Our sales engineers need a table-top demo unit for electric gripping. Think of a small two-axis handling unit, sideways and up and down, with a two-finger electric gripper. It lifts small screws out of a fixture, gauges them between its fingers and sets them down again. We'd build about ten a year for fairs and customer visits. One person carries it in, often after months in store, so keep it under 7 kg. After a power cut it should carry on without a homing run.

It goes in the stand's clear case, which is 340 mm wide, 300 deep and 420 high inside, with the back cut away for plugs and leads. The samples are countersunk M3 screws, 6 and 12 mm long. Visitors bring their own bits too, so allow for 50 g and a finger opening of at least 11 mm. I'd like at least 90 mm of travel sideways and 80 mm up, at 150 and 80 mm/s. The fingers should do 100 mm/s each and grip with 6 N. The gauging should repeat within 0.05 mm, or nobody will believe it.

Power is a normal IEC mains lead, 100 to 240 V, 125 W at most. The stand's touch panel plugs in through a 5-pole M12 lead with 24 V and RS-485. The operator needs a stop button outside the case, up to a metre away, and the vertical axis must not come down when it's pressed. People will reach in when the case is off, so in normal running neither axis may push harder than 60 N. Aim for 3,500 euros a unit in parts and work, and keep one-off tooling money small.

**Design reasoning**

**1. What a fair does to it**

The moving loads are small. Z's carriage with plate and gripper is about 0.3 kg and the sample 0.05 kg, so Z lifts 0.35 × 9.81 = 3.4 N. X carries about 1.35 kg. People and mistakes set the strength:
- 50 N up at a finger tip, or back at the gripper head.
- 120 N on one handle, twice the unit's weight of about 60 N.
- 280 N on an end stop, if Z's current ceiling fails and Z runs into the stop at full motor torque.

**2. One upright behind the work**

The X slide hangs on the front of a single upright, and Z rides on X. A gantry would also fit the case, but it needs two posts in line and puts one of them in the visitor's view. The upright is 120 × 190 × 10 mm aluminium.

On its own, the plate would tip under 50 N at the fingers, 117 mm in front of its middle: 5,850 N mm × 166 / (69,000 × 10,000) = 0.0014 rad, or 0.16 mm at the fingers. Two 12 mm gussets, 110 high, stiffen it. X sits 166 mm above the base, which leaves room for the drivers under its motor end.

The base is 6.35 mm aluminium, about 1.2 kg. In steel it would weigh 3.6 kg and take the unit past 7 kg.

**3. Screws that hold Z without a brake**

When the stop drops the power, Z has only its motor's detent torque, estimated at 0.004 N m. A belt on a 20-tooth, 2 mm pitch pulley would ask 3.4 N × 6.4 mm = 0.022 N m, and Z would fall. A ball screw with a 2 mm lead asks 3.4 × 0.002 × 0.9 / 2π = 0.001 N m.

X has no weight to hold and needs speed, so its lead is 6 mm: 150 mm/s is 1,500 rpm, where a 2 mm lead would need 4,500. Z runs at 2,400 rpm for 80 mm/s.

Both motors are 28 mm hybrid steppers, taken at 0.06 N m running:
- **X:** 2π × 0.06 × 0.9 / 0.006 = 57 N. Reaching 150 mm/s in 0.1 s takes 2 N for the carried mass and about 2 N for rotor and screw, plus some 5 N of friction.
- **Z:** the same sum gives 170 N against 3.4 N of weight.

People reach in, so neither slide may use all of that. At the motors' full 1 A and 0.1 N m, X would push with 94 N from standstill and Z with 280 N. A fixed resistor on each axis driver's drive board caps the phase current, whatever the settings say: at 0.5 A for X and 0.14 A for Z. That leaves 94 × 0.5 = 47 N and 280 × 0.14 = 39 N. Detent torque can add 4 N on X and 11 N on Z, and Z's weight 3.4 N on the way down, which makes about 51 and 54 N of steady push. A hand that stops Z from full speed in 0.1 s also takes the 10 N or so that rotor and screw give back, and more if it stops Z sooner.

Running, the caps leave X 28 N for the 9 N above. Z has 24 N for 18 N: its weight, 5 N of friction and some 10 N to bring rotor and screw up to speed in 0.1 s. The two drivers and their leads are marked X and Z, because X's driver on Z would allow 140 N.

A matched angular contact pair at the motor end takes the thrust. The far bearing floats, so heat can't load the screw.

**4. The same slide twice**

The cost aim makes X and Z one design. Only the screw's lead and one stop post differ. With its motor in line a slide is 293 mm long, which fits the case lying or standing, so a folded belt drive earns nothing.

Each table runs on a size 9 ball guide inside a 40 mm body. A 50 N push up at the fingers puts 50 N × 102 mm = 5.1 N m on X's guide, against a catalogue rating of about 19. A 0.08 mm stainless band closes the slot and rises through the table under two plastic guides.

**5. Knowing the position after months in store**

Home switches need a homing run, and batteries die on the shelf. Each axis motor instead turns a 25-tooth pinion against wheels of 31 and 33 teeth, with a magnet on each gear. The wheels' pattern repeats only after 31 × 33 = 1,023 turns. Z uses 46 turns and X 17. Steel rings round the magnets keep each one's field from its neighbours' sensors.

**6. A gripper with one cam and no gears**

A 20 mm stepper gives 0.02 N m. A rack and pinion would need a pinion of 1.5 mm radius to reach 6 N on both jaws, so it would need a gearbox as well. A disc with two spiral grooves on the motor's shaft moves each jaw 6.5 mm in 270°, or 1.38 mm a radian. That gives 0.02 × 0.9 / 0.00138 / 2 = 6.5 N a finger. While it grips, each follower leans on one flank, so the groove's 0.1 mm play stays out of the gauging.

Each jaw has its own size 3 guide with a long block. From cam to pad, the grip asks 6.5 N × 38 mm = 0.25 N m of it, against a catalogue 0.73. At a friction of 0.1 the fingers hold 2 × 0.1 × 6 = 1.2 N; the sample weighs 0.5 N.

**7. Ends of travel**

Steel posts with urethane bumpers stop the saddles 1 mm beyond the software limits, where the band guides still have 3 mm. Z's lower post is longer. It stops the fingers 1.2 mm over the fixture, 0.3 mm beyond the software limit.

**8. Power, stop and cables**

- A bought 24 V, 108 W supply feeds a drive rail of 3 A at most and the panel's 0.4 A. All mains wiring stays in a closed bay behind a steel cover.
- The stop and reset buttons sit in a box on 2 m of plain lead, which is wound up for carrying. The stop drops the drive rail through a relay.
- Moving cables hang in free loops between ties. At 100 mm of travel a cable chain would only add mass. Under the base they lie in a sheet tray.

**Making ten a year**

- **Slide bodies:** extruded 6063, then milled. Both axes share the die, the main tooling cost, and use 3.6 m of section a year. A cutter reaches the rail's 9 mm seat through the 12 mm slot.
- **Upright, fixture, tables, saddles, housings, end bells, gripper head:** milled 6061, with dowels where position matters.
- **Base, panels, tray, gripper bracket:** laser-cut, and folded where needed, with bend radii near the sheet's thickness or above.
- **Posts, nuts, shafts, pins:** turned. The cam is turned and milled from 16MnCr5, then case-hardened.
- **Driver cases, encoder covers, band guides:** printed, since forty guides a year don't pay for a mould.
- **Bought:** guides, ball screws, bearings, couplings, stators and rotors, gripper encoder, supply, switches.

**Assembly and service**

1. Build the motors and fit their encoders.
2. Screw the saddle to the guide block, lay ball screw and nut in it with the nut still loose, and slide them into the body with the rail.
3. Fit the bearing housing and its thrust bearings, run the nut up to them, then tighten its screws through the open far end. This centres the nut on its screw.
4. Add the end block, far bearing, coupling and motor.
5. Fit upright, fixture, drivers, supply and rear panel to the base.
6. Mount X, then its table and band, the adapter, and Z likewise.
7. Slide the gripper's motor into its bracket from the side. Fit cam, head and fingers, then screw the gripper to its plate and the plate to Z's table.
8. Plug and tie the cables, close the tray, set origins and limits, and measure how hard each slide pushes, from standstill and at full speed.

Once its plugs, earth lead and cable tie are off, the gripper comes off on its plate with four screws, and the drivers' leads unplug at the front.

**Check against the brief**

The model that follows still lacks the changes named here. The fingers' absolute encoder and Z's lower push hold up the release.

- **Size:** met by the rigid parts, 300 wide, 271 deep over the rear glands and 374 high. How far the cable loops swing out at X's left end is to be tested.
- **Mass under 7 kg:** to be weighed. The budget is 5.5 kg and the summed estimate 6.1 kg.
- **Travel:** met, 100 and 92.5 mm.
- **Speeds:** to be tested with the current ceilings in place, above all Z at 2,400 rpm on less than 0.14 A.
- **Finger opening:** met, 13 mm.
- **6 N grip and 50 g:** to be tested. The sums give 6.5 N at an assumed 90% efficiency.
- **Gauging within 0.05 mm:** to be tested.
- **No homing run:** met for X and Z, missed for the fingers. Their encoder is incremental and must find its index mark after a power cut or a stop. A single-turn absolute encoder must replace it, which is enough for a cam that turns 270°; its fit, its effect on the gauging and how the gripper's driver, now wired for A, B and Z pulses, will read it are to be worked out.
- **Mains, 125 W:** met. The rail's 3 A and the panel's 0.4 A make 82 W, which draws 96 W at an assumed 85% efficiency.
- **Touch panel connection:** met, by a 5-pole M12 socket with 24 V and RS-485 on the rear panel.
- **Stop button a metre away:** met, in front of the case too. From the rear gland the lead needs 0.1 m down to the table, 0.1 m round the case's side, 0.3 m forward and 1 m on, which makes 1.5 m of its 2 m. A coiled lead with 1.5 m of cable would fall short, as a coil doesn't pull out straight.
- **Z stays up:** to be tested, as it rests on the detent estimate.
- **Push under 60 N:** to be tested for the steady push, missed by the sum where a hand stops Z from full speed. The drivers regulate it to 50 N; if that fails, the resistors on their boards still hold the steady push to about 51 N on X and 54 N on Z. Without them Z could push with up to 280 N, and X with a third of that. A slide that meets a hand at full speed adds its momentum: on Z that makes 54 + 10 = 64 N, and 60 N even when regulated, or more in a quicker stop. Z's regulated push and its resistor's ceiling must come down, yet leave the 18 N that Z needs to run, and this must be measured too.
- **3,500 euros and small tooling money:** not costed. Parts, work and the extrusion die must be priced before release. The shared slide, the printed plastics and the standard guides serve it.

Weak spots still open:
- A stop also unpowers the gripper, so a sample may fall. The buyer has yet to say whether it may; if not, the jaws need a spring that keeps the grip.
- The thrust bearings' static rating must be confirmed against 280 N.
- The jaw guides' roll rating must be confirmed too: a 50 N push up at a finger puts 50 N × 6.7 mm = 0.34 N m on one.
- The gripper head has no pilot; its screws leave 0.1 mm each way. It needs two dowels or a centring jig.
- The bus terminator hangs on its leads and could shake loose. It must be tied down.
- A hard knock can free the stop box from its parking magnets, so a strap must hold it for carrying.

design.py (build123d, millimetres) builds the pieces and their assembly, and ends with product, the parts list, where each made piece names the folder of its shop programs. Its other words: bodies: what moves as one, the first standing still; joins: how the copies of a body hold; joints: a tree, each at 0 in the pose drawn; couples: gears, screws, belts and cables; cables: drawn only; order: each copy with the way it comes from, and how far; show: about six seconds of the product at work; bends: pressed aside as the other moves; yearly: how many are made in a year; spec: the ratings, loads, sizes and flows of such a product; drives: what moves each axis; tools: tool points with their payload. Part 1 of 4:

FILE: design.py
"""Gripper demonstrator: two ball-screw slides, X and Z, carry a two-finger cam gripper over a gauging fixture."""

import math
from collections import namedtuple
from dataclasses import dataclass
from functools import cache

from build123d import *


UP, DOWN, RIGHT, LEFT, BACK, FRONT = (0, 0, 1), (0, 0, -1), (1, 0, 0), (-1, 0, 0), (0, 1, 0), (0, -1, 0)
SIDES = (-1, 1)

# Fasteners: coarse pitch, clearance hole, socket cap head and key, pan head and its height
PITCH = {1.6: 0.35, 2: 0.4, 2.5: 0.45, 3: 0.5, 4: 0.7, 5: 0.8}
CLEAR = {1.6: 1.8, 2: 2.2, 2.5: 2.7, 3: 3.4, 4: 4.5, 5: 5.5}
CAP_HEAD = {1.6: (3, 1.5), 2: (3.8, 1.5), 2.5: (4.5, 2), 3: (5.5, 2.5), 4: (7, 3), 5: (8.5, 4)}
PAN_HEAD = {1.6: (3.2, 1.3), 2: (4, 1.6), 2.2: (4.2, 1.8), 2.5: (5, 2.1), 3: (5.6, 2.4), 4: (8, 3.1)}
SUNK_HEAD = 2.24  # ISO 10642 head over thread diameter
LEAD_IN, TIGHT, EASY, GLUE_GAP = 0.3, 0.02, 0.02, 0.1  # a bore's chamfer; a dowel's hole under and over its size; play round a glued piece
BEARING_FIT, SLIP = 0.005, 0.01  # a journal over its size (k5); a shaft's end under it
Bearing = namedtuple("Bearing", "bore outer width inner")
THRUST_BEARING, FAR_BEARING, FOLLOWER = Bearing(4, 13, 5, 6.9), Bearing(3, 10, 4, 5.2), Bearing(1, 3, 1.5, 1.8)

# Base
BASE_W, BASE_T, BASE_R = 300, 6.35, 4
BASE_D = 250
FOOT_D, FOOT_H, FOOT_FLOOR, FOOT_INSET = 20, 10, 4, 10
DECK = FOOT_H + BASE_T
FOOT_SPOTS = [(i * (BASE_W / 2 - FOOT_INSET), j * (BASE_D / 2 - FOOT_INSET)) for i in SIDES for j in SIDES]
HANDLE_ROD, HANDLE_SPAN, HANDLE_H, HANDLE_BEND, HANDLE_TAP = 9.525, 80, 32, 14.5, 10
SLEEVE_BORE, SLEEVE_D, SLEEVE_L = 9.2, 12, 50
HANDLE_SPOTS = [(-136, 28), (136, -52)]
HANDLE_HOLES = [(x, y + j * HANDLE_SPAN / 2) for x, y in HANDLE_SPOTS for j in SIDES]
FRONT_SLOT = (71, -3, 112, 17)  # centre, length and width
REAR_SLOT = (-51.5, 66, 80, 17)
TRAY_X, TRAY_Y, TRAY_T, TRAY_BEND, TRAY_LIP, TRAY_GAP = (-101, 134), (-18, 101), 1.21, 1.5, 6.8, 6  # it carries the harness under the base
TRAY_Z = FOOT_H - TRAY_GAP - TRAY_T
TRAY_HOLES = [(x, y) for x in (-95, 20, 128) for y in (35, 93)]
BASE_PIN, BASE_PIN_L = 4, 12  # dowels for upright and fixture

# Upright, gussets and fixture, all centred under the X stroke
CENTRE_X = -51.5
UPRIGHT_W, UPRIGHT_H, UPRIGHT_T, UPRIGHT_Y = 120, 190, 10, 30
UPRIGHT_FEET, UPRIGHT_PIN_X, FIXTURE_PIN_X = (-35, 0, 35), 52, 42
GUSSET_T, GUSSET_D, GUSSET_H, GUSSET_X, GUSSET_TOP, GUSSET_TOE = 12, 40, 110, 53, 14, 15
GUSSET_SCREWS, GUSSET_FOOT, GUSSET_GRIP, GUSSET_BORE = (35, 95), 28, 6.5, 9
X_HEIGHT = 166
FIXTURE_L, FIXTURE_W, FIXTURE_H, EAR_L, EAR_H = 100, 20, 20, 20, 5
SEAT_X, SEAT_D, SEAT_DEPTH = 30, 7.5, 1.5
EAR_HOLES = [(i * (FIXTURE_L + EAR_L) / 2, 0) for i in SIDES]
LONG_PART, SHORT_PART = 12, 6

# Slide: x runs along it toward the motor from the middle of the body, y across, z up from its underside
STROKE, BODY_L, BODY_W, LEDGE_H, CROWN_W, CROWN_H = 100, 180, 40, 21, 26, 33
END = BODY_L / 2
ROOM_W, ROOM_H, FLOOR_H, SLOT_W = 23, 30.5, 5.5, 12
SEAL_W, SEAL_T = 2, 1  # magnet strips under the band's edges
AXIS_H = 24
MOUNT_HOLES = [(i * 50, j * 16.5) for i in SIDES for j in SIDES]
MOUNT_BORE, MOUNT_SEAT_H = 5.8, 15.5
MOUNT_PINS = [(i * 40, i * 16.5) for i in SIDES]
END_Y, END_SCREW_H, END_PIN_H = 16, 15.5, 6
RAIL_L, RAIL_W, RAIL_H, RAIL_SEAT_H = 175, 9, 6.5, 5  # size 9 miniature guide
RAIL_TAPS = [(20 * k, 0) for k in range(-4, 5)]
RAIL_HOLES = RAIL_TAPS[::2]
BLOCK_L, BLOCK_W, BLOCK_TOP = 40, 20, RAIL_SEAT_H + 10
BLOCK_HOLES = [(i * 8, j * 7.5) for i in SIDES for j in SIDES]
SADDLE_L, SADDLE_W, SADDLE_TOP, SADDLE_SEAT, NECK_W, NECK_TOP = 44, 22, 30, 18, 11, 34.2
DATUM_L, TOE_L, TOE_W, TOE_H = 28, 1.7, 8, 3  # under the saddle: a shoulder for the block's datum side, and a toe for each bumper
NECK_HOLES = [(i * 8, 0) for i in SIDES]
SCREW_D, X_LEAD, Z_LEAD = 6, 6, 2
NUT_D, NUT_L, NUT_FLANGE, NUT_Y, NUT_FLOAT = 12, 10, 4, 8.3, 0.3  # the nut floats in its seat until its screws are tightened
BUMPER_D, BUMPER_T, BUMPER_STEM, STEM_L, BUMPER_H, OVERRUN = 5.5, 1.5, 3, 3, 14.7, 1
TABLE_L, TABLE_H, TABLE_UNDER, SKIRT_H, SKIRT_GAP, CHANNEL_W, CHANNEL_H = 40, 40, 33.6, 21.5, 26.8, 17.5, 37
TABLE_HOLES = [(i * 12, j * 14.5) for i in SIDES for j in SIDES]
TABLE_PINS = [(0, j * 14.5) for j in SIDES]
GUIDE_L, GUIDE_W, GUIDE_TOP, GUIDE_Y, GUIDE_SCREW_H, GUIDE_GRIP = 16, 38, 39.5, 16, 27.5, 12
FIELD_W, RECESS_W, GUIDE_STEP = 21, 17, 0.6  # the raised field on a band guide
BAND_W, BAND_T = 16.5, 0.08  # it bends to a radius of 13 at the table: 620 MPa in hardened strip
CLAMP_L, CLAMP_W, CLAMP_T, CLAMP_Y = 7, 27, 0.91, 10
CLAMP_X = END + CLAMP_L / 2
CAP_L, FAR_SEAT = 7, 1
HOUSING_L, HOUSING_H, RAMP_L, RAMP_FOOT, HOUSING_GRIP = 24, 46, 19, 35, 6
THRUST_SEAT, RING_THREAD, RING_FINE, RING_L, RING_BORE, RING_PINS, CHAMBER_D = 1.5, 16, 1, 4, 9, 6, 18
THRUST_END = THRUST_SEAT + 2 * THRUST_BEARING.width
SPACER_L, SPACER_D = 4, 6.5
FLANGE_L, SPIGOT_D, SPIGOT_L, FLANGE_BORE, FLANGE_GRIP = 13, 22, 1, 15, 5.3
FLANGE_HOLES = [(j * 16.5, AXIS_H + j * 16.5) for j in SIDES]
COUPLING_D, COUPLING_L, COUPLING_X, COUPLING_SET, COUPLING_GRIP, STUB_D, FLAT = 13, 16, 19, 2, 5, 3, 0.5
MOTOR_X = END + HOUSING_L + FLANGE_L
X_TABLE, Z_TABLE = 30, -42  # the tables' places on their strokes
Z_LIMIT, Z_STOP = -0.5, -0.8  # the controller's lower limit, and the bumper's, which leaves the fingers 1.2 over the fixture
POST_L, Z_POST_L = (END - SADDLE_L / 2 - BUMPER_T - table for table in (STROKE / 2 + OVERRUN, -Z_TABLE - Z_STOP))
ADAPTER_L, ADAPTER_T, Z_DROP = 114, 6, 4
PLATE_W, PLATE_T, PLATE_UP, PLATE_DOWN, PLATE_BORE, PLATE_SEAT = 39, 7, 20, 50, 8, 2.8

# Hybrid steppers: z runs from the mounting face to the rear, and the sockets lie toward -y
Frame = namedtuple("Frame", "size corner pitch screw pilot pilot_l front stack rear notch bore boss coil_d coil_l bearing hub land shaft_l")
AXIS_MOTOR = Frame(28, 2, 23, 2.5, 22, 1.5, 6.5, 37, 9, 5, 15, 1, 24.6, 3, Bearing(5, 11, 5, 6.9), 6, 3.5, 7)
GRIP_MOTOR = Frame(20, 2, 16, 2, 15, 1, 5.5, 9.5, 11, 8, 11, 0.8, 17.6, 2.5, Bearing(4, 9, 4, 5.6), 5, 3, 7)
WAVE_T, AIR_GAP, ROTOR_TEETH, POLES = 0.5, 0.1, 50, 8

# Absolute encoder: 31 x 33 teeth count 1,023 turns of the pinion; z runs from the rear bell's face
MODULE, PINION_TEETH, WHEEL_TEETH, BACKLASH = 0.3, 25, (31, 33), 0.04
TEETH_Z, TEETH_W, PINION_HUB, WHEEL_HUB, GEAR_H, GEAR_PIN, MAGNET_D, MAGNET_H = 0.4, 2, 6.5, 8, 4.8, 2.5, 4, 1.5
# A steel ring round each magnet leaves 58 mT at its own sensor and 0.4 at the next: 0.7 degrees of error, and 1.1 in the turn count, which bears 5.5
SHIELD_BORE, SHIELD_D, SHIELD_Z, SHIELD_H, SENSOR_ROOM = 6, 7.5, 2.8, 3, 4.8
MAGNET_GRIP, WHEEL_WAYS = 0.1, (225, 315)
WHEEL_SPOTS = [(MODULE * (PINION_TEETH + z) / 2 * math.cos(math.radians(a)), MODULE * (PINION_TEETH + z) / 2 * math.sin(math.radians(a))) for z, a in zip(WHEEL_TEETH, WHEEL_WAYS)]
SENSOR_W, SENSOR_T, SENSOR_Z = 24.4, 1, 6.3
WHEEL_H = SENSOR_Z - 0.2  # a rim round the sensor, which the board keeps down
SENSOR_HOLES = [(0, 9.9), (0, -10.2)]
LUG_W, LUG_Y, POST_D = 17.4, 7.5, 3.6
COVER_H, COVER_WALL, COVER_SCREW_X, COVER_SCREW_Z = 12.5, 1.5, 7, 4.2
HOOD_W, HOOD_D, HOOD_H, SENSOR_PLUG_Y = 15, 13, 4, -5.5
READER_W, READER_H, READER_CAP_H = 17, 5, 8  # the gripper's incremental encoder
READER_HOLES = [(i * 6.4, 0) for i in SIDES]

# Gripper: z = 0 at the top of the head, +y toward the mounting face
HEAD_W, HEAD_BACK, HEAD_FRONT, BULGE_R, HEAD_T, HEAD_R = 30, 19, 13.5, 17, 7, 2
GUIDE_ACROSS, WALL_T, WALL_DROP = 24, 3.5, 15
HEAD_HOLES = [(i * 12.5, j * 11) for i in SIDES for j in SIDES]
POCKET_D, POCKET_DEPTH, PIN_SLOT_W = 27.6, 5.6, 3.4
CAM_D, CAM_TOP, CAM_FACE, CAM_HUB, HUB_TOP, GROOVE_W, GROOVE_DEPTH, CAM_SET_Z = 27, -2.5, -5.3, 9, 0.6, 3.1, 1.9, -1
JAW_STROKE, CAM_SWEEP, CAM_R0, CAM_OVERRUN = 6.5, 270, 4.5, 5
RISE = JAW_STROKE / CAM_SWEEP  # mm a degree
JAW_X, JAW_W, JAW_TOP, JAW_T, WEB_TOP, WEB_BACK, FOLLOWER_X = 5.5, 9, -16, 4, -7.4, 2.3, 3.5
MINI_RAIL_W, MINI_RAIL_H, MINI_H, MINI_L, MINI_W, MINI_Z, MINI_PITCH = 3, 2.6, 4, 16, 8, -11.5, 5.5  # size 3 miniature guide, long block: it bears 0.73 N m, and the grip asks 0.25
MINI_X = HEAD_W / 2 - MINI_L / 2 - (CAM_R0 + JAW_STROKE - FOLLOWER_X)  # the block's middle from the jaw's inner face: wide open, it ends with the rail
MINI_RAIL_HOLES, MINI_HOLES, WALL_GRIP = (-10, 0, 10), [MINI_X + i * MINI_PITCH / 2 for i in SIDES], 1.9
TAB_L, TAB_T, HEAD_SLOT = 5.5, 1.8, 4.2  # the jaws' tabs pass each other as they close
LEDGE_Y, LEDGE_Z = 9, MINI_Z - MINI_W / 2  # the jaw's shoulder for its block's datum side
WALL_Y = GUIDE_ACROSS / 2 - WALL_T
TAB_Y = MINI_H - WALL_Y + TAB_T
JAW_HOLES, JAW_PIN = [(JAW_W / 2, j * 6.5) for j in SIDES], (2, 0)
PIN_SHANK, PIN_SEAT, PIN_COLLAR, PIN_SHOULDER, FOLLOWER_PLAY = 2, 2, 2.6, 1.6, 0.005  # the follower slips on, and the groove's floor keeps it there
FINGER_L, FINGER_FOOT, BLADE_T, BLADE_W, PAD_T, PAD_H = 25, 4, 4.7, 7, 1, 5
SHEET_T, BRACKET_H, BRACKET_BEND, TONGUE_W, TONGUE_L, TONGUE_R = 1.9, 40, 1.9, 20, 30, 4
WING_X, WING_L, WING_ANGLE, WING_Z, FOOT_BACK, SHAFT_SLOT = 10.3, 5, 45, (7, 33), 14, 5  # the wings reach across the brake's die
WING_R, LEADS_D, CORE_D = 3, 2.4, 0.8
PATTERN, PATTERN_DROP, PATTERN_PILOT, KEY_AT, KEY_W, KEY_L = 12, 21.5, 6, 6.5, 3, 3.5
PATTERN_HOLES = [(i * PATTERN / 2, j * PATTERN / 2) for i in SIDES for j in SIDES]
PATTERN_X = -34.5  # its place on the gripper plate


# Drivers: x from the middle of the face, y from the face to the rear, z from the base
@dataclass(frozen=True, eq=False)
class Driver:
    w: float
    h: float
    posts: list
    ports: dict
    ribbon_x: float


Port = namedtuple("Port", "x z w h proud poles")
AXIS_PORTS = {"display": [Port(0, 114.5, 30, 14, 0, 4)], "key": [Port(8.8 * (k - 1.5), 102.5, 4, 4, 1, 0) for k in range(4)], "selector": [Port(-9, 93.5, 8, 8, 1, 0)],
              "mode": [Port(7, 93.5, 5, 7, 0, 0)], "power": [Port(-9.5, 79, 9, 16, 8, 4)], "bus": [Port(7, 79, 5, 11, 4, 4)], "usb": [Port(11, 65, 4, 9, 0, 0)],
              "encoder": [Port(-8, 51, 8, 16, 5, 5)], "panel": [Port(9, 50, 12, 13, 1, 0)], "io": [Port(9, 25, 9, 29, 1, 8)], "motor": [Port(-8, 25, 8, 30, 9, 8)]}
GRIP_PORTS = {"power": [Port(5, 120, 16, 9, 8, 4)], "motor": [Port(7, 99, 5, 15, 4, 6)], "encoder": [Port(4, 77, 8, 16, 5, 5)], "lamp": [Port(12, 76, 3, 3, 1, 0)],
              "bus": [Port(7, 53, 5, 11, 4, 4)], "io": [Port(7, 25, 9, 29, 1, 8)]}
AXIS_DRIVER = Driver(40, 128, [(0, 16), (0, 39), (-8, 65), (13, 92)], AXIS_PORTS, 0)
GRIP_DRIVER = Driver(36, 132, [(-8, 14), (-10.5, 64), (-10, 120), (-6, 34)], GRIP_PORTS, -5)
DRIVER_X, DRIVER_Y = (35, 77, 125), 24
DRIVER_D, CASE_WALL, CASE_FLOOR, FACE_T, FACE_RIM, CASE_INSERTS = 60, 2, 5, 2, 1.2, (20, 50)
BOARD_T, PANEL_Y, PANEL_GAP, HOOK_Z, HOOK_W, BARB = 1.6, 9, 1, (45, 104), 6, 0.5
DRIVE_W, DRIVE_H, DRIVE_INSET, RIBBON_Y, RIBBON_Z = 46.6, 116, 5, 26, (52, 78)
DRIVE_Y, DRIVE_Z = DRIVER_D - CASE_WALL - DRIVE_W / 2 - 0.2, CASE_FLOOR + 1 + DRIVE_H / 2
TERMINAL_PITCH, FEEDBACK_POLES = 3.5, [(dx, dz) for dz in (4, 2, 0, -2) for dx in SIDES]  # a feedback plug's poles 1 to 8: 5 V, 0 V, and the pairs A, B and Z
TERMINATOR_D, TERMINATOR_L, TERMINATOR_SPOT = 4, 10, (13, -11, 63)  # it hangs in front of the first driver

# Supply and rear panel
SUPPLY_L, SUPPLY_D, SUPPLY_H, SUPPLY_X, SUPPLY_Y = 159, 38, 97, -62.5, 105
PLINTH_H, PAD_RISE, SUPPLY_HOLES = 8, 2, (-55, 55)
REAR_X, REAR_Y, REAR_W, REAR_H, REAR_D, REAR_FOOT, REAR_T, REAR_BEND = 18, 124, 124, 84, 36, 20, 1.21, 1.5
INLET, INLET_W, INLET_H, INLET_SPAN = (30, 38), 28, 48, 40
RELAY, RELAY_SPAN, LINK_SOCKET, STOP_GLAND, EARTH = (94, 24), 36, (108, 64), (82, 64), (30, 72)
REAR_RELIEF, STOP_CUT_OUT, SMALL_CUT_OUT = 1.5, 16.3, 12.3
REAR_FEET, CLINCH_D = [(24, -12), (104, -12)], 4.2
BAY_W, BAY_FLANGE, BAY_GAP, BAY_SCREWS = 68, 13.5, 1.5, [(60.5, 14), (60.5, 70)]  # the mains bay, between supply, base, rear panel and cover
GROMMET, GROMMET_HOLE = (-24, 66), 10
STATION_L, STATION_W, STATION_H, STATION_WALL, STATION_GLAND_Z = 76, 36, 44, 2, 14  # the stop box
STOP, RESET = (-18, 0), (20, 0)
PARK_D, PARK_T, PARK_SPOTS = 15, 3, [(i * 24, 0) for i in SIDES]  # its magnets

# Where the links lie
X_SLIDE = Location(Plane((CENTRE_X, UPRIGHT_Y, DECK + X_HEIGHT), x_dir=RIGHT, z_dir=FRONT))
ADAPTER = X_SLIDE * Pos(X_TABLE, 0, TABLE_H) * Rot(0, 0, 90)
Z_SLIDE = ADAPTER * Pos(-Z_DROP, 0, ADAPTER_T)
SLIDES = [X_SLIDE, Z_SLIDE]
TABLES = [X_SLIDE * Pos(X_TABLE, 0, 0), Z_SLIDE * Pos(Z_TABLE, 0, 0)]
PLATE = TABLES[1] * Pos(0, 0, TABLE_H)
GRIPPER = Pos((PLATE * Pos(PATTERN_X + PATTERN_DROP - BRACKET_H, 0, PLATE_T + HEAD_BACK)).position)
JAWS = [GRIPPER * Rot(0, 0, turn) for turn in (0, 180)]
MOTORS = [slide * Location(Plane((MOTOR_X, 0, AXIS_H), x_dir=BACK, z_dir=RIGHT)) for slide in SLIDES]
ENCODERS = [motor * Pos(0, 0, AXIS_MOTOR.front + AXIS_MOTOR.stack + AXIS_MOTOR.rear) for motor in MOTORS]
CAM_MOTOR = GRIPPER * Pos(0, 0, SHEET_T) * Rot(0, 0, 90)
READER = CAM_MOTOR * Pos(0, 0, GRIP_MOTOR.front + GRIP_MOTOR.stack + GRIP_MOTOR.rear)
FIXTURE_Y = round(GRIPPER.position.Y, 1)
FIXTURE = Pos(CENTRE_X, FIXTURE_Y, DECK)
UPRIGHT = Pos(CENTRE_X, UPRIGHT_Y, DECK)
GUSSETS = [UPRIGHT * Pos(i * GUSSET_X, UPRIGHT_T, 0) for i in SIDES]
DRIVERS = [Pos(x, DRIVER_Y, DECK) for x in DRIVER_X]
KINDS = [AXIS_DRIVER, AXIS_DRIVER, GRIP_DRIVER]
REAR = Pos(REAR_X, REAR_Y, DECK)
# In use the stop box stands on the table by the operator, outside the stand's case, on 2 m of plain lead; here its magnets park it on the rear panel
STATION = REAR * Pos(STOP_GLAND[0], -STATION_W / 2, REAR_H)
TIE_SPOT, LOOP_TIE_SPOT, LINE_PLUG_SPOT = (HOUSING_L / 2 + END, -BODY_W / 2, 15), (-80, 34.5, 227.5), (112, 40, 191)

BACK_TIES = [(x, UPRIGHT_Y + UPRIGHT_T, 110) for x in (-82, -54, -28)]  # behind the upright, for the gripper's, Z's and X's cables
MOTOR_TIE = tuple((MOTORS[1] * Pos(0, -AXIS_MOTOR.size / 2, 16.5)).position)  # behind the Z motor

# Holes of the base plate
UPRIGHT_HOLES = [(CENTRE_X + x, UPRIGHT_Y + UPRIGHT_T / 2) for x in UPRIGHT_FEET] + [(CENTRE_X + i * GUSSET_X, UPRIGHT_Y + UPRIGHT_T + GUSSET_FOOT) for i in SIDES]
FIXTURE_HOLES = [(CENTRE_X + x, FIXTURE_Y) for x, _ in EAR_HOLES]
DRIVER_HOLES = [(x, DRIVER_Y + y) for x in DRIVER_X for y in CASE_INSERTS]
PLINTH_HOLES = [(SUPPLY_X + x, SUPPLY_Y) for x in SUPPLY_HOLES]
BASE_PINS = [(CENTRE_X + i * x, y) for x, y in ((UPRIGHT_PIN_X, UPRIGHT_Y + UPRIGHT_T / 2), (FIXTURE_PIN_X, FIXTURE_Y)) for i in SIDES]
BASE_EARTH = (116, 95)
REAR_HOLES = [(REAR_X + x, REAR_Y + y) for x, y in REAR_FEET]


# Features
def at(point, out=UP):
    """A place on a face whose normal is out."""
    return Location(Plane(point, z_dir=out))


def level(spots, z):
    return [(x, y, z) for x, y in spots]


def block(x0, x1, y0, y1, z0, z1, mode=Mode.ADD):
    with Locations(((x0 + x1) / 2, (y0 + y1) / 2, (z0 + z1) / 2)):
        Box(abs(x1 - x0), abs(y1 - y0), abs(z1 - z0), mode=mode)


def boss(points, out, d, height):
    with Locations(*[at(p, out) for p in points]):
        Cylinder(d / 2, height, align=(Align.CENTER, Align.CENTER, Align.MIN))


def drill(points, out, d, depth):
    with Locations(*[at(p, out) for p in points]):
        Cylinder(d / 2, depth, align=(Align.CENTER, Align.CENTER, Align.MAX), mode=Mode.SUBTRACT)


def countersink(points, out, d, mouth):
    with Locations(*[at(p, out) for p in points]):
        Cone(d / 2, mouth / 2, (mouth - d) / 2, align=(Align.CENTER, Align.CENTER, Align.MAX), mode=Mode.SUBTRACT)


def seat(points, out, d, depth):
    """A reamed or bored hole with its lead-in."""
    drill(points, out, d, depth)
    countersink(points, out, d, d + 2 * LEAD_IN)


def pin_hole(points, out, d, depth):
    """A blind reamed hole over its pilot."""
    seat(points, out, d, depth)
    drill(points, out, d - 0.2, depth + 0.6)


def tap(points, out, m, depth):
    """A blind thread over its core hole."""
    drill(points, out, m, depth)
    drill(points, out, m - PITCH[m], depth + 2 * PITCH[m])


def sunk_hole(points, out, m, depth):
    drill(points, out, CLEAR[m], depth)
    countersink(points, out, CLEAR[m], SUNK_HEAD * m)


def outline(points, plane=Plane.XY):
    with BuildSketch(plane) as sketch:
        with BuildLine():
            Polyline(*points, close=True)
        make_face()
    return sketch.sketch


def turned(points):
    """Revolves a half section (radius, z) about z."""
    revolve(outline(points, Plane.XZ), Axis.Z)


def rounded(w, d, r, z=0, centre=(0, 0)):
    with BuildSketch(Plane.XY.offset(z)) as sketch:
        with Locations(centre):
            RectangleRounded(w, d, r)
    return sketch.sketch


def mirrored(half):
    """A whole outline from its half at positive first coordinate."""
    return [*half, *[(-a, b) for a, b in reversed(half)]]


# Standard parts
def key_socket(across, top, depth):
    with BuildSketch(Plane.XY.offset(top)) as hexagon:
        RegularPolygon(across / 2, 6, major_radius=False)
    extrude(hexagon.sketch, -depth, mode=Mode.SUBTRACT)


def shank(m, length):
    return [(0, -length), (0.38 * m, -length), (m / 2, 0.12 * m - length)]


@cache
def make_cap_screw(m, length):
    head, key = CAP_HEAD[m]
    with BuildPart() as screw:
        turned([*shank(m, length), (m / 2, 0), (head / 2, 0), (head / 2, 0.9 * m), (head / 2 - 0.1 * m, m), (0, m)])
        key_socket(key, m, 0.55 * m)
    return screw.part


@cache
def make_pan_screw(m, length):
    head, high = PAN_HEAD[m]
    with BuildPart() as screw:
        turned([*shank(m, length), (m / 2, 0), (head / 2, 0), (head / 2, 0.45 * high), (0.3 * head, high), (0, high)])
        with Locations((0, 0, high)), PolarLocations(0, 2, angular_range=180):
            Box(0.55 * head, 0.12 * head, high, mode=Mode.SUBTRACT)
    return screw.part


@cache
def make_sunk_screw(m, length):
    with BuildPart() as screw:
        turned([*shank(m, length), (m / 2, (1 - SUNK_HEAD) * m / 2), (SUNK_HEAD * m / 2, 0), (0, 0)])
        key_socket(0.64 * m, 0, 0.44 * m)
    return screw.part


@cache
def make_button_screw(m, length):
    with BuildPart() as screw:
        turned([*shank(m, length), (m / 2, 0), (0.95 * m, 0), (0.95 * m, 0.08 * m), (0.86 * m, 0.22 * m), (0.38 * m, 0.55 * m), (0, 0.55 * m)])
        key_socket(0.64 * m, 0.55 * m, 0.35 * m)
    return screw.part


@cache
def make_set_screw(m, length):
    with BuildPart() as screw:
        turned([*shank(m, length), (m / 2, 0), (0, 0)])
        key_socket(m / 2, 0, 0.39 * length)
    return screw.part


@cache
def make_dowel(d, length):
    with BuildPart() as pin:
        boss([(0, 0, 0)], UP, d, length)
        chamfer(pin.edges().filter_by(GeomType.CIRCLE), min(d / 10, length / 5))
    return pin.part


@cache
def make_nut(m, across, high):
    with BuildPart() as nut:
        with BuildSketch():
            RegularPolygon(across / 2, 6, major_radius=False)
            Circle(m / 2, mode=Mode.SUBTRACT)
        extrude(amount=high)
    return nut.part


@cache
def make_ring(bore, outer, width):
    with BuildPart() as ring:
        with BuildSketch():
            Circle(outer / 2)
            Circle(bore / 2, mode=Mode.SUBTRACT)
        extrude(amount=width)
    return ring.part


def make_inner_ring(bearing):
    return make_ring(bearing.bore, bearing.inner, bearing.width)


def make_outer_ring(bearing):
    return make_ring(bearing.inner + 0.4, bearing.outer, bearing.width)


@cache
def make_e_clip():
    with BuildPart() as clip:
        with BuildSketch():
            Circle(3)
            Circle(1.15, mode=Mode.SUBTRACT)
            Polygon((0, -1), (3.2, -1), (3.2, 1), (0, 1), align=None, mode=Mode.SUBTRACT)
        extrude(amount=0.6)
    return clip.part


@cache
def make_insert():
    with BuildPart() as insert:
        boss([(0, 0, 0)], DOWN, 4, 4)
        drill([(0, 0, 0)], UP, 3, 4)
    return insert.part


@cache
def make_clinch_nut():
    with BuildPart() as nut:
        turned([(1.5, -0.9), (CLINCH_D / 2, -0.9), (CLINCH_D / 2, 0), (3.15, 0), (3.15, 1.5), (1.5, 1.5)])
    return nut.part


# Base and frame
@cache
def make_base_plate():
    with BuildPart() as plate:
        with BuildSketch():
            RectangleRounded(BASE_W, BASE_D, BASE_R)
            for x, y, length, width in (FRONT_SLOT, REAR_SLOT):
                with Locations((x, y)):
                    SlotOverall(length, width, mode=Mode.SUBTRACT)
        extrude(amount=BASE_T)
        drill(level([*FOOT_SPOTS, *FIXTURE_HOLES, BASE_EARTH], BASE_T), UP, 4, BASE_T)
        drill(level(HANDLE_HOLES + UPRIGHT_HOLES, BASE_T), UP, CLEAR[5], BASE_T)
        drill(level(DRIVER_HOLES + PLINTH_HOLES + REAR_HOLES, BASE_T), UP, CLEAR[3], BASE_T)
        drill(level(TRAY_HOLES, 0), DOWN, 3, BASE_T)
        seat(level(BASE_PINS, BASE_T), UP, BASE_PIN - TIGHT, BASE_T)
    return plate.part


@cache
def make_harness_tray():
    (x0, x1), (y0, y1), bend = TRAY_X, TRAY_Y, TRAY_BEND + TRAY_T
    with BuildPart() as tray:
        channel = bent_strip(Plane.YZ.offset(x0), (y0, TRAY_LIP), (0, -1), [TRAY_LIP - bend, 90, y1 - y0 - 2 * bend, 90, TRAY_LIP - bend], TRAY_T, TRAY_BEND)
        extrude(channel, x1 - x0, dir=RIGHT)
        drill(level(TRAY_HOLES, 0), DOWN, CLEAR[3], TRAY_T)
    return tray.part


@cache
def make_foot():
    with BuildPart() as foot:
        turned([(2.2, FOOT_H), (FOOT_D / 2, FOOT_H), (FOOT_D / 2 - 1.5, 0), (5, 0), (5, FOOT_H - FOOT_FLOOR), (2.2, FOOT_H - FOOT_FLOOR)])
        fillet(foot.edges().filter_by(GeomType.CIRCLE).group_by(Axis.Z)[0].sort_by(SortBy.RADIUS)[-1], 2)
    return foot.part


@cache
def make_handle():
    half = HANDLE_SPAN / 2
    with BuildPart() as handle:
        with BuildLine(Plane.YZ):
            FilletPolyline((-half, 0), (-half, HANDLE_H), (half, HANDLE_H), (half, 0), radius=HANDLE_BEND)
        with BuildSketch(Plane((0, -half, 0))):
            Circle(HANDLE_ROD / 2)
        sweep()
        tap([(0, j * half, 0) for j in SIDES], DOWN, 5, HANDLE_TAP)
    return handle.part


@cache
def make_upright():
    with BuildPart() as upright:
        block(-UPRIGHT_W / 2, UPRIGHT_W / 2, 0, UPRIGHT_T, 0, UPRIGHT_H)
        drill([(x, 0, X_HEIGHT + z) for x, z in MOUNT_HOLES], FRONT, 3, UPRIGHT_T)
        tap([(x, UPRIGHT_T / 2, 0) for x in UPRIGHT_FEET], DOWN, 5, 12)
        tap([(i * GUSSET_X, UPRIGHT_T, z) for i in SIDES for z in GUSSET_SCREWS], BACK, 4, 6.6)
        pin_hole([(i * UPRIGHT_PIN_X, UPRIGHT_T / 2, 0) for i in SIDES], DOWN, BASE_PIN + EASY, BASE_PIN_L / 2 + 1)
        pin_hole([(x, 0, X_HEIGHT + z) for x, z in MOUNT_PINS], FRONT, 3 - TIGHT, 4)
    return upright.part


@cache
def make_gusset():
    with BuildPart() as gusset:
        extrude(outline([(0, 0), (GUSSET_D, 0), (GUSSET_D, GUSSET_TOE), (GUSSET_TOP, GUSSET_H), (0, GUSSET_H)], Plane.YZ), GUSSET_T / 2, both=True)
        screws = [(0, GUSSET_D, z) for z in GUSSET_SCREWS]
        drill(screws, BACK, CLEAR[4], GUSSET_D)
        drill(screws, BACK, GUSSET_BORE, GUSSET_D - GUSSET_GRIP)
        tap([(0, GUSSET_FOOT, 0)], DOWN, 5, 12)
    return gusset.part


@cache
def make_fixture():
    with BuildPart() as fixture:
        block(-FIXTURE_L / 2 - EAR_L, FIXTURE_L / 2 + EAR_L, -FIXTURE_W / 2, FIXTURE_W / 2, 0, EAR_H)
        block(-FIXTURE_L / 2, FIXTURE_L / 2, -FIXTURE_W / 2, FIXTURE_W / 2, 0, FIXTURE_H)
        drill(level(EAR_HOLES, EAR_H), UP, CLEAR[4], EAR_H)
        seat([(i * SEAT_X, 0, FIXTURE_H) for i in SIDES], UP, SEAT_D, SEAT_DEPTH)
        pin_hole([(i * FIXTURE_PIN_X, 0, 0) for i in SIDES], DOWN, BASE_PIN + EASY, BASE_PIN_L / 2 + 1)
    return fixture.part


# Slides
def body_half():
    return [(BODY_W / 2 - 0.5, 0), (BODY_W / 2, 0.5), (BODY_W / 2, LEDGE_H), (CROWN_W / 2, LEDGE_H), (CROWN_W / 2, CROWN_H - 1), (CROWN_W / 2 - 1, CROWN_H)]


def body_section():
    lip = SLOT_W / 2
    return mirrored([*body_half(), (lip + SEAL_W, CROWN_H), (lip + SEAL_W, CROWN_H - SEAL_T), (lip, CROWN_H - SEAL_T), (lip, ROOM_H), (ROOM_W / 2, ROOM_H), (ROOM_W / 2, FLOOR_H)])


def end_spots(x, z):
    return [(x, j * END_Y, z) for j in SIDES]


def clamp_spots(x, z):
    return [(x, j * CLAMP_Y, z) for j in SIDES]


@cache
def make_slide_body():
    with BuildPart() as body:
        extrude(outline(body_section(), Plane.YZ), END, both=True)
        block(-END, END, -RAIL_W / 2 - 0.03, RAIL_W / 2 + 0.03, RAIL_SEAT_H, FLOOR_H, Mode.SUBTRACT)
        sunk_hole(level(RAIL_HOLES, 0), DOWN, 4, RAIL_SEAT_H)
        drill(level(MOUNT_HOLES, LEDGE_H), UP, CLEAR[3], LEDGE_H)
        drill(level(MOUNT_HOLES, LEDGE_H), UP, MOUNT_BORE, LEDGE_H - MOUNT_SEAT_H)
        pin_hole(level(MOUNT_PINS, 0), DOWN, 3 + EASY, 4.5)
        for i in SIDES:
            tap(end_spots(i * END, END_SCREW_H), (i, 0, 0), 3, 8)
            pin_hole(end_spots(i * END, END_PIN_H), (i, 0, 0), 3 - TIGHT, 4)
    return body.part


@cache
def make_seal_magnet():
    with BuildPart() as strip:
        block(-END, END, -SEAL_W / 2, SEAL_W / 2, 0, SEAL_T)
    return strip.part


@cache
def make_guide_rail():
    with BuildPart() as rail:
        half = RAIL_W / 2
        extrude(outline(mirrored([(half, 0), (half, 4), (half - 0.7, 4.7), (half, 5.4), (half, RAIL_H)]), Plane.YZ), RAIL_L / 2, both=True)
        drill(level(RAIL_TAPS, 0), DOWN, 4, RAIL_H)
    return rail.part


@cache
def make_guide_block():
    half, foot = RAIL_W / 2 + 0.05, RAIL_SEAT_H
    with BuildPart() as carriage:
        section = [(BLOCK_W / 2, BLOCK_TOP), (BLOCK_W / 2, foot + 2), (half, foot + 2), (half, foot + 4), (half - 0.7, foot + 4.7), (half, foot + 5.4), (half, foot + RAIL_H + 0.1)]
        extrude(outline(mirrored(section), Plane.YZ), BLOCK_L / 2, both=True)
        drill(level(BLOCK_HOLES, BLOCK_TOP), UP, 3, 3.5)
    return carriage.part


@cache
def make_saddle():
    half = SADDLE_L / 2
    with BuildPart() as saddle:
        block(-half, half, -SADDLE_W / 2, SADDLE_W / 2, BLOCK_TOP, SADDLE_TOP)
        block(-half, half, -NECK_W / 2, NECK_W / 2, SADDLE_TOP, NECK_TOP)
        block(-DATUM_L / 2, DATUM_L / 2, BLOCK_W / 2, SADDLE_W / 2, BLOCK_TOP - TOE_H, BLOCK_TOP)
        for i in SIDES:
            block(i * (half - TOE_L), i * half, -TOE_W / 2, TOE_W / 2, BLOCK_TOP - TOE_H, BLOCK_TOP)
        with BuildSketch(Plane.XY.offset(SADDLE_SEAT)):
            with Locations(*[(x, y + math.copysign(3, y)) for x, y in BLOCK_HOLES]):
                SlotOverall(12, 6, rotation=90)
        extrude(amount=NECK_TOP, mode=Mode.SUBTRACT)
        drill(level(BLOCK_HOLES, SADDLE_SEAT), UP, CLEAR[3], SADDLE_SEAT - BLOCK_TOP)
        drill([(half, 0, AXIS_H)], RIGHT, SCREW_D + 0.8, SADDLE_L)
        seat([(-half, 0, AXIS_H)], LEFT, NUT_D + NUT_FLOAT, NUT_L + 0.3)
        tap([(-half, j * NUT_Y, AXIS_H) for j in SIDES], LEFT, 2.5, 5)
        drill(level(NECK_HOLES, NECK_TOP), UP, 3, NECK_TOP - AXIS_H)
    return saddle.part


@cache
def make_ball_nut():
    """Its flange faces the body's far end, through which a key reaches its screws."""
    face = -SADDLE_L / 2
    with BuildPart() as nut:
        with BuildSketch(Plane.YZ.offset(face)):
            with Locations((0, AXIS_H)):
                SlotOverall(2 * NUT_Y + 5, NUT_D)
        extrude(amount=-NUT_FLANGE)
        boss([(face, 0, AXIS_H)], RIGHT, NUT_D, NUT_L)
        boss([(face, 0, AXIS_H)], LEFT, NUT_D - 1, NUT_FLANGE + 5)
        drill([(-SADDLE_L, 0, AXIS_H)], LEFT, SCREW_D + 0.1, SADDLE_L)
        drill([(face - NUT_FLANGE, j * NUT_Y, AXIS_H) for j in SIDES], LEFT, CLEAR[2.5], NUT_FLANGE)
    return nut.part


@cache
def make_ball_screw():
    """Along z, with z = 0 at the middle of the body."""
    far, near = -END - FAR_SEAT, END + THRUST_SEAT
    groove, tip = far - FAR_BEARING.width, END + COUPLING_X + COUPLING_GRIP
    r, journal, stub = SCREW_D / 2, FAR_BEARING.bore / 2, END + COUPLING_X - 0.3
    with BuildPart() as screw:
        turned([(0, groove - 1.7), (journal, groove - 1.7), (journal, groove - 0.65), (1.15, groove - 0.65), (1.15, groove), (journal, groove), (journal, far), (2.5, far), (r, far + 1),
                (r, near), (THRUST_BEARING.bore / 2, near), (THRUST_BEARING.bore / 2, stub), (STUB_D / 2, stub), (STUB_D / 2, tip), (0, tip)])
        block(STUB_D / 2 - FLAT, STUB_D, -2, 2, stub + 0.5, tip, Mode.SUBTRACT)
    return screw.part


@cache
def make_stop_post(length):
    """z = 0 on the end of the body; its spigot is pressed into the end block or the housing."""
    r, spigot = BUMPER_D / 2, BUMPER_STEM / 2
    with BuildPart() as post:
        turned([(0, -STEM_L), (spigot - LEAD_IN, -STEM_L), (spigot, LEAD_IN - STEM_L), (spigot, 0), (r, 0), (r, length), (0, length)])
        drill([(0, 0, length)], UP, BUMPER_STEM, STEM_L + 0.5)
    return post.part


@cache
def make_bumper():
    with BuildPart() as bumper:
        boss([(0, 0, 0)], UP, BUMPER_D, BUMPER_T)
        boss([(0, 0, 0)], DOWN, BUMPER_STEM + 0.2, STEM_L)
    return bumper.part


@cache
def make_table():
    half = TABLE_L / 2
    with BuildPart() as table:
        block(-half, half, -BODY_W / 2, BODY_W / 2, SKIRT_H, TABLE_H)
        block(-half, half, -SKIRT_GAP / 2, SKIRT_GAP / 2, SKIRT_H, TABLE_UNDER, Mode.SUBTRACT)
        block(-half, half, -NECK_W / 2 - 0.03, NECK_W / 2 + 0.03, TABLE_UNDER, NECK_TOP, Mode.SUBTRACT)
        block(-half, half, -CHANNEL_W / 2, CHANNEL_W / 2, CHANNEL_H, TABLE_H, Mode.SUBTRACT)
        drill(level(TABLE_HOLES, SKIRT_H), DOWN, 6, TABLE_UNDER - SKIRT_H)
        drill(level(TABLE_HOLES, TABLE_H), UP, 4, TABLE_H - TABLE_UNDER)
        pin_hole(level(TABLE_PINS, TABLE_H), UP, 3 - TIGHT, 4)
        sunk_hole(level(NECK_HOLES, CHANNEL_H), UP, 3, CHANNEL_H - NECK_TOP)
        for i in SIDES:
            drill([(i * half, j * GUIDE_Y, GUIDE_SCREW_H) for j in SIDES], (i, 0, 0), 2, 8)
    return table.part


@cache
def make_band_guide():
    """Presses the band back on its seat beyond the table."""
    x0, x1, mouth = TABLE_L / 2, TABLE_L / 2 + GUIDE_L, CROWN_H + 0.5
    with BuildPart() as guide:
        block(x0, x1, -GUIDE_W / 2, GUIDE_W / 2, SKIRT_H, GUIDE_TOP)
        fillet(guide.edges().filter_by(Axis.Z).group_by(Axis.X)[-1], 3)
        chamfer(guide.edges().group_by(Axis.Z)[-1].filter_by(lambda edge: edge.center().X > x0 + 1), 1.2)
        block(x0, x1, -SKIRT_GAP / 2, SKIRT_GAP / 2, SKIRT_H, mouth, Mode.SUBTRACT)
        extrude(outline([(x0, mouth), (x1, mouth), (x0 + 1, CHANNEL_H + 0.7), (x0, CHANNEL_H + 0.7)], Plane.XZ), CHANNEL_W / 2, both=True, mode=Mode.SUBTRACT)
        block(x0 + 4, x1, -RECESS_W / 2, RECESS_W / 2, GUIDE_TOP - GUIDE_STEP, GUIDE_TOP, Mode.SUBTRACT)
        block(x0, x0 + GUIDE_STEP, -CHANNEL_W / 2, CHANNEL_W / 2, mouth, GUIDE_TOP, Mode.SUBTRACT)
        drill([(x1, j * GUIDE_Y, GUIDE_SCREW_H) for j in SIDES], RIGHT, 2.4, GUIDE_L)
        for j in SIDES:
            block(x0, x1, j * FIELD_W / 2, j * GUIDE_W / 2, GUIDE_TOP - GUIDE_STEP, GUIDE_TOP, Mode.SUBTRACT)
            block(x0 + GUIDE_GRIP, x1, j * SKIRT_GAP / 2, j * GUIDE_W / 2, SKIRT_H, GUIDE_SCREW_H + 2.5, Mode.SUBTRACT)
    return guide.part


@cache
def make_band(table):
    """Lies on the body, and rises over the table at its place on the stroke."""
    top, foot, high = TABLE_L / 2 + 1, TABLE_L / 2 + GUIDE_L - 0.5, CHANNEL_H + 0.05
    under = [(-END - CLAMP_L, CROWN_H), (table - foot, CROWN_H), (table - top, high), (table + top, high), (table + foot, CROWN_H), (END + CLAMP_L, CROWN_H)]
    with BuildPart() as band:
        extrude(outline([*under, *[(x, z + BAND_T) for x, z in reversed(under)]], Plane.XZ), BAND_W / 2, both=True)
    return band.part


@cache
def make_band_clamp():
    with BuildPart() as clamp:
        extrude(rounded(CLAMP_L, CLAMP_W, 1.5), CLAMP_T)
        drill(clamp_spots(0, CLAMP_T), UP, CLEAR[2.5], CLAMP_T)
    return clamp.part


@cache
def make_end_block():
    """x = 0 on the end of the body."""
    with BuildPart() as cap:
        extrude(outline(mirrored(body_half()), Plane.YZ), CAP_L, dir=LEFT)
        back = FAR_SEAT + FAR_BEARING.width
        block(-CAP_L, -back, -6, 6, 0, AXIS_H, Mode.SUBTRACT)
        drill([(-CAP_L, 0, AXIS_H)], LEFT, 12, CAP_L - back)
        seat([(-back, 0, AXIS_H)], LEFT, FAR_BEARING.outer, back)  # H7 right through: the far bearing floats with the screw
        drill(end_spots(0, END_SCREW_H), RIGHT, CLEAR[3], CAP_L)
        drill(end_spots(-CAP_L, END_SCREW_H), LEFT, 6, 3)
        seat(end_spots(0, END_PIN_H), RIGHT, 3 + EASY, CAP_L)
        seat([(0, 0, BUMPER_H)], RIGHT, BUMPER_STEM - TIGHT, back)
        tap(clamp_spots(END - CLAMP_X, CROWN_H), UP, 2.5, 5)
    return cap.part


@cache
def make_bearing_housing():
    """x = 0 on the end of the body."""
    axis = [(HOUSING_L, 0, AXIS_H)]
    with BuildPart() as housing:
        extrude(outline([(0, 0), (HOUSING_L, 0), (HOUSING_L, HOUSING_H), (RAMP_L, HOUSING_H), (0, RAMP_FOOT)], Plane.XZ), BODY_W / 2, both=True)
        extrude(rounded(2 * CLAMP_L + 1, CLAMP_W + 1, 2, CROWN_H), HOUSING_H, mode=Mode.SUBTRACT)
        seat(axis, RIGHT, SPIGOT_D, SPIGOT_L + 0.3)
        drill(axis, RIGHT, CHAMBER_D, HOUSING_L - THRUST_END - RING_L - 0.5)
        drill(axis, RIGHT, RING_THREAD, HOUSING_L - THRUST_END + 0.3)
        drill(axis, RIGHT, RING_THREAD - RING_FINE, HOUSING_L - THRUST_END + 2)
        seat([(THRUST_END - 2, 0, AXIS_H)], RIGHT, THRUST_BEARING.outer, THRUST_END - 2 - THRUST_SEAT)
        drill(axis, RIGHT, 10, HOUSING_L)
        drill(end_spots(HOUSING_L, END_SCREW_H), RIGHT, CLEAR[3], HOUSING_L)
        drill(end_spots(HOUSING_L, END_SCREW_H), RIGHT, 6, HOUSING_L - HOUSING_GRIP)
        pin_hole(end_spots(0, END_PIN_H), LEFT, 3 + EASY, 4.5)
        pin_hole([(0, 0, BUMPER_H)], LEFT, BUMPER_STEM - TIGHT, STEM_L + 0.5)
        tap([(HOUSING_L, y, z) for y, z in FLANGE_HOLES], RIGHT, 3, 8)
        tap(clamp_spots(CLAMP_X - END, CROWN_H), UP, 2.5, 5)
        drill([(COUPLING_X + COUPLING_SET, 0, 0)], DOWN, 3, AXIS_H)  # reaches the coupling's set screw
    return housing.part


@cache
def make_ring_nut():
    with BuildPart() as nut:
        r = RING_THREAD / 2
        turned([(RING_BORE / 2, 0), (r - 0.7, 0), (r, 0.7), (r, RING_L - 0.7), (r - 0.7, RING_L), (RING_BORE / 2, RING_L)])
        drill([(i * RING_PINS, 0, RING_L) for i in SIDES], UP, 1.5, RING_L)
    return nut.part


@cache
def make_spacer():
    return make_ring(THRUST_BEARING.bore + 0.1, SPACER_D, SPACER_L)

@cache
def make_coupling():
    """Along z, from the screw's end to the motor's. Both shafts end short of the slits, and the motor's bottoms in its bore."""
    with BuildPart() as coupling:
        boss([(0, 0, 0)], UP, COUPLING_D, COUPLING_L)
        drill([(0, 0, 0)], DOWN, STUB_D, COUPLING_L)
        drill([(0, 0, COUPLING_L)], UP, AXIS_MOTOR.bearing.bore, COUPLING_GRIP)
        for k, z in enumerate((5.5, 7, 8.5, 10)):
            with Locations(Rot(0, 0, 90 * k)):
                block(-4, COUPLING_D, -COUPLING_D, COUPLING_D, z, z + 0.5, Mode.SUBTRACT)
        drill([(COUPLING_D / 2, 0, z) for z in (COUPLING_SET, COUPLING_L - COUPLING_SET)], RIGHT, 2.5, COUPLING_D / 2)
    return coupling.part


def motor_holes(frame):
    return [(i * frame.pitch / 2, j * frame.pitch / 2) for i in SIDES for j in SIDES]


@cache
def make_motor_flange():
    """x = 0 on the bearing housing."""
    with BuildPart() as flange:
        block(0, FLANGE_L, -BODY_W / 2, BODY_W / 2, 0, HOUSING_H)
        chamfer(flange.edges().filter_by(Axis.X), 1)
        boss([(0, 0, AXIS_H)], LEFT, SPIGOT_D - 0.04, SPIGOT_L)
        drill([(FLANGE_L, 0, AXIS_H)], RIGHT, FLANGE_BORE, FLANGE_L + SPIGOT_L)
        seat([(FLANGE_L, 0, AXIS_H)], RIGHT, AXIS_MOTOR.pilot, AXIS_MOTOR.pilot_l + 0.3)
        screws = [(0, y, AXIS_H + z) for y, z in motor_holes(AXIS_MOTOR)]
        drill(screws, LEFT, CLEAR[2.5], FLANGE_L)
        drill(screws, LEFT, 5, FLANGE_L - FLANGE_GRIP)
        drill([(0, y, z) for y, z in FLANGE_HOLES], LEFT, CLEAR[3], FLANGE_L)
    return flange.part


ADAPTER_HOLES = [(y, x) for x, y in TABLE_HOLES]
ADAPTER_PINS = [(y, x) for x, y in TABLE_PINS]


@cache
def make_adapter():
    """Lies across the X table, and carries the Z slide."""
    with BuildPart() as adapter:
        block(-Z_DROP - ADAPTER_L / 2, -Z_DROP + ADAPTER_L / 2, -BODY_W / 2, BODY_W / 2, 0, ADAPTER_T)
        sunk_hole(level(ADAPTER_HOLES, ADAPTER_T), UP, 4, ADAPTER_T)
        seat(level(ADAPTER_PINS, 0), DOWN, 3 + EASY, ADAPTER_T)
        drill([(x - Z_DROP, y, ADAPTER_T) for x, y in MOUNT_HOLES], UP, 3, ADAPTER_T)
        pin_hole([(x - Z_DROP, y, ADAPTER_T) for x, y in MOUNT_PINS], UP, 3 - TIGHT, 4)
    return adapter.part


@cache
def make_gripper_plate():
    with BuildPart() as plate:
        block(-PLATE_DOWN, PLATE_UP, -PLATE_W / 2, PLATE_W / 2, 0, PLATE_T)
        drill(level(TABLE_HOLES, PLATE_T), UP, CLEAR[4], PLATE_T)
        drill(level(TABLE_HOLES, PLATE_T), UP, PLATE_BORE, PLATE_T - PLATE_SEAT)
        pin_hole(level(TABLE_PINS, 0), DOWN, 3 + EASY, 4.3)
        screws = [(PATTERN_X + x, y, 0) for x, y in PATTERN_HOLES]
        drill(screws, DOWN, CLEAR[3], PLATE_T)
        drill(screws, DOWN, 6, 3.2)
        seat([(PATTERN_X, 0, PLATE_T)], UP, PATTERN_PILOT - TIGHT, PLATE_T)
        seat([(PATTERN_X + KEY_AT, 0, PLATE_T)], UP, KEY_W - TIGHT, PLATE_T)
    return plate.part


# Motors
def bell(frame, z0, z1, out):
    """What both end bells share: the square, a register in the stator's bore, room for the coils, and the shaft's way."""
    face = [(0, 0, z1 if out == UP else z0)]
    extrude(rounded(frame.size, frame.size, frame.corner, z0), z1 - z0)
    drill(face, out, frame.coil_d, frame.coil_l)
    boss([Vector(face[0]) - Vector(out) * frame.coil_l], out, frame.bore - 0.04, frame.coil_l + frame.boss)
    drill([(0, 0, z1 + frame.boss)], UP, frame.bearing.outer - 2.2, z1 - z0 + 2 * frame.boss)


@cache
def make_front_bell(frame):
    with BuildPart() as front:
        bell(frame, 0, frame.front, UP)
        boss([(0, 0, 0)], DOWN, frame.pilot - 0.04, frame.pilot_l)
        drill([(0, 0, 0)], UP, frame.bearing.outer - 2.2, frame.pilot_l)
        seat([(0, 0, frame.front + frame.boss)], UP, frame.bearing.outer, frame.bearing.width)
        drill(level(motor_holes(frame), 0), DOWN, frame.screw, frame.front)
    return front.part


def rear_bell(frame):
    """z = 0 on the stator."""
    bell(frame, 0, frame.rear, DOWN)
    seat([(0, 0, -frame.boss)], DOWN, frame.bearing.outer, frame.bearing.width + WAVE_T)
    drill(level(motor_holes(frame), 0), DOWN, CLEAR[frame.screw], frame.rear)
    r = PAN_HEAD[frame.screw][0] / 2 + 0.2
    for x, y in motor_holes(frame):
        extrude(rounded(4 * r, 4 * r, r, frame.notch, (x + math.copysign(r, x), y + math.copysign(r, y))), frame.rear, mode=Mode.SUBTRACT)
    block(-3, 3, -frame.size / 2, -frame.bore / 2 - 1, 0, frame.coil_l, Mode.SUBTRACT)  # the leads' way out


@cache
def make_axis_rear_bell():
    frame = AXIS_MOTOR
    edge = frame.size / 2 - COVER_WALL - 0.2
    with BuildPart() as rear:
        rear_bell(frame)
        block(-LUG_W / 2, LUG_W / 2, LUG_Y, edge, frame.rear, frame.rear + SENSOR_Z)
        boss(level(SENSOR_HOLES[1:], frame.rear), UP, POST_D, SENSOR_Z)
        tap(level(SENSOR_HOLES, frame.rear + SENSOR_Z), UP, 1.6, 3.8)
        drill([(i * COVER_SCREW_X, edge, frame.rear + COVER_SCREW_Z) for i in SIDES], BACK, 1.6, edge - LUG_Y)
        pin_hole(level(WHEEL_SPOTS, frame.rear), UP, GEAR_PIN - TIGHT, 3.5)
    return rear.part


@cache
def make_grip_rear_bell():
    with BuildPart() as rear:
        rear_bell(GRIP_MOTOR)
        tap(level(READER_HOLES, GRIP_MOTOR.rear), UP, 1.6, 4.2)
    return rear.part


@cache
def make_stator(frame):
    shoe, yoke = frame.bore / 2 + 0.9, frame.coil_d / 2 - 0.3
    with BuildPart() as stator:
        with BuildSketch():
            RectangleRounded(frame.size, frame.size, frame.corner)
            Circle(yoke, mode=Mode.SUBTRACT)
            Circle(shoe)
            with PolarLocations(0, POLES // 2, angular_range=180):
                Rectangle(2 * yoke + 1, frame.bore / 7)
            with PolarLocations(frame.bore / 2 + 0.3, POLES, 180 / POLES):
                Rectangle(1.6, 1, mode=Mode.SUBTRACT)
            Circle(frame.bore / 2, mode=Mode.SUBTRACT)
            with Locations(*motor_holes(frame)):
                Circle(CLEAR[frame.screw] / 2, mode=Mode.SUBTRACT)
        extrude(amount=frame.stack)
    return stator.part


@cache
def make_winding(frame):
    """Eight coils round the poles, joined at the rear, with their leads to the socket."""
    inner, outer, pole, head = frame.bore / 2 + 1, frame.coil_d / 2 - 0.7, frame.bore / 7, frame.coil_l - 0.6
    with BuildPart() as winding:
        with PolarLocations((inner + outer) / 2, POLES):
            with Locations((0, 0, frame.stack / 2)):
                Box(outer - inner, 2.3 * pole, frame.stack + 2 * head)
                Box(outer - inner, pole, frame.stack, mode=Mode.SUBTRACT)
        turned([(outer - 1, frame.stack + 0.6), (outer - 0.3, frame.stack + 0.6), (outer - 0.3, frame.stack + 1.6), (outer - 1, frame.stack + 1.6)])
        block(-2, 2, -frame.size / 2, 0.5 - outer, frame.stack + 0.4, frame.stack + 1.8)
    return winding.part


@cache
def make_motor_socket(frame):
    """z = 0 on the stator's rear face; the mouth looks toward the shaft."""
    side = -frame.size / 2
    with BuildPart() as socket:
        block(-6, 6, side - 5.5, side, -1, 7)
        block(-5, 5, side - 4.6, side - 1, -1, 4, Mode.SUBTRACT)
        block(-0.6, 0.6, side - 4.6, side - 3.8, -1, 4)
    return socket.part


@cache
def make_motor_plug(frame):
    side = -frame.size / 2
    with BuildPart() as plug:
        block(-5 - TIGHT, 5 + TIGHT, side - 4.6, side - 1, -1, 4)
        block(-0.6, 0.6, side - 4.6, side - 3.8, -1, 4, Mode.SUBTRACT)
        block(-5.5, 5.5, side - 5.5, side - 1, -4.5, -1)
    return plug.part


def rotor_ends(frame):
    return frame.front + frame.boss, frame.front + frame.stack - frame.boss


@cache
def make_rotor(frame):
    """Two toothed stacks, half a tooth apart, with the magnet between them."""
    z0, z1 = rotor_ends(frame)
    r, stack = frame.bore / 2 - AIR_GAP, (z1 - z0 - 2.2) / 2
    with BuildPart() as rotor:
        boss([(0, 0, z0 + 0.5)], UP, 2 * r - 1.6, z1 - z0 - 1)
        for k, z in enumerate((z0 + 0.5, z1 - 0.5 - stack)):
            with BuildSketch(Plane.XY.offset(z)):
                Circle(r)
                with PolarLocations(r, ROTOR_TEETH, 180 * k / ROTOR_TEETH):
                    Rectangle(0.8, math.pi * r / ROTOR_TEETH, mode=Mode.SUBTRACT)
            extrude(amount=stack)
        drill([(0, 0, z1)], UP, frame.hub, z1)
    return rotor.part


def shaft_steps(frame):
    """Diameter, start and end of each step of a motor shaft."""
    z0, z1 = rotor_ends(frame)
    journal, back = frame.bearing.bore + BEARING_FIT, frame.front + frame.stack + frame.rear
    nose, step = (frame.bearing.bore, 0) if frame == AXIS_MOTOR else (STUB_D, HUB_TOP - SHEET_T)
    # The rotor is pressed on a short land, and bonded with retaining compound on the relieved seat behind it
    hub = [(frame.hub + TIGHT, z0, z0 + frame.land), (frame.hub - EASY, z0 + frame.land, z1)]
    return [(nose - SLIP, -frame.shaft_l, step), (journal, step, z0), *hub, (journal, z1, back), (STUB_D + TIGHT, back, back + GEAR_H - MAGNET_H - 0.3)]


@cache
def make_motor_shaft(frame):
    steps = shaft_steps(frame)
    with BuildPart() as shaft:
        for d, z0, z1 in steps:
            boss([(0, 0, z0)], UP, d, z1 - z0)
        rims = shaft.edges().filter_by(GeomType.CIRCLE).sort_by(Axis.Z)
        chamfer([rims[0], rims[-1]], LEAD_IN)
        d, z0, z1 = steps[0]
        block(-d, d, -d, FLAT - d / 2, z0, min(z1, -2), Mode.SUBTRACT)
    return shaft.part


# Encoders
def gear_outline(teeth):
    """Involute teeth of 20 degrees, the first on +x."""
    pitch, pressure = MODULE * teeth / 2, math.radians(20)
    base, root, tip = pitch * math.cos(pressure), pitch - 1.25 * MODULE, pitch + MODULE
    involute = lambda r: math.tan(a := math.acos(min(base / r, 1))) - a
    half = lambda r: (math.pi / 2 - BACKLASH / MODULE) / teeth + involute(pitch) - involute(r)
    flank = (root, pitch - 0.6 * MODULE, pitch, pitch + MODULE / 2, tip)
    tooth = [(r, -half(r)) for r in flank] + [(r, half(r)) for r in reversed(flank)]
    return outline([(r * math.cos(a + k * math.tau / teeth), r * math.sin(a + k * math.tau / teeth)) for k in range(teeth) for r, a in tooth], Plane.XY.offset(TEETH_Z))


def gear_blank(teeth):
    """Hub, shield's seat, height, bore, and the magnet's pocket: it is glued into the pinion and pressed into the wheels."""
    if teeth == PINION_TEETH:
        return PINION_HUB, SHIELD_BORE + 2 * TIGHT, GEAR_H, STUB_D, MAGNET_D + GLUE_GAP
    return WHEEL_HUB, SHIELD_BORE + MAGNET_GRIP, WHEEL_H, GEAR_PIN + 0.1, MAGNET_D - MAGNET_GRIP
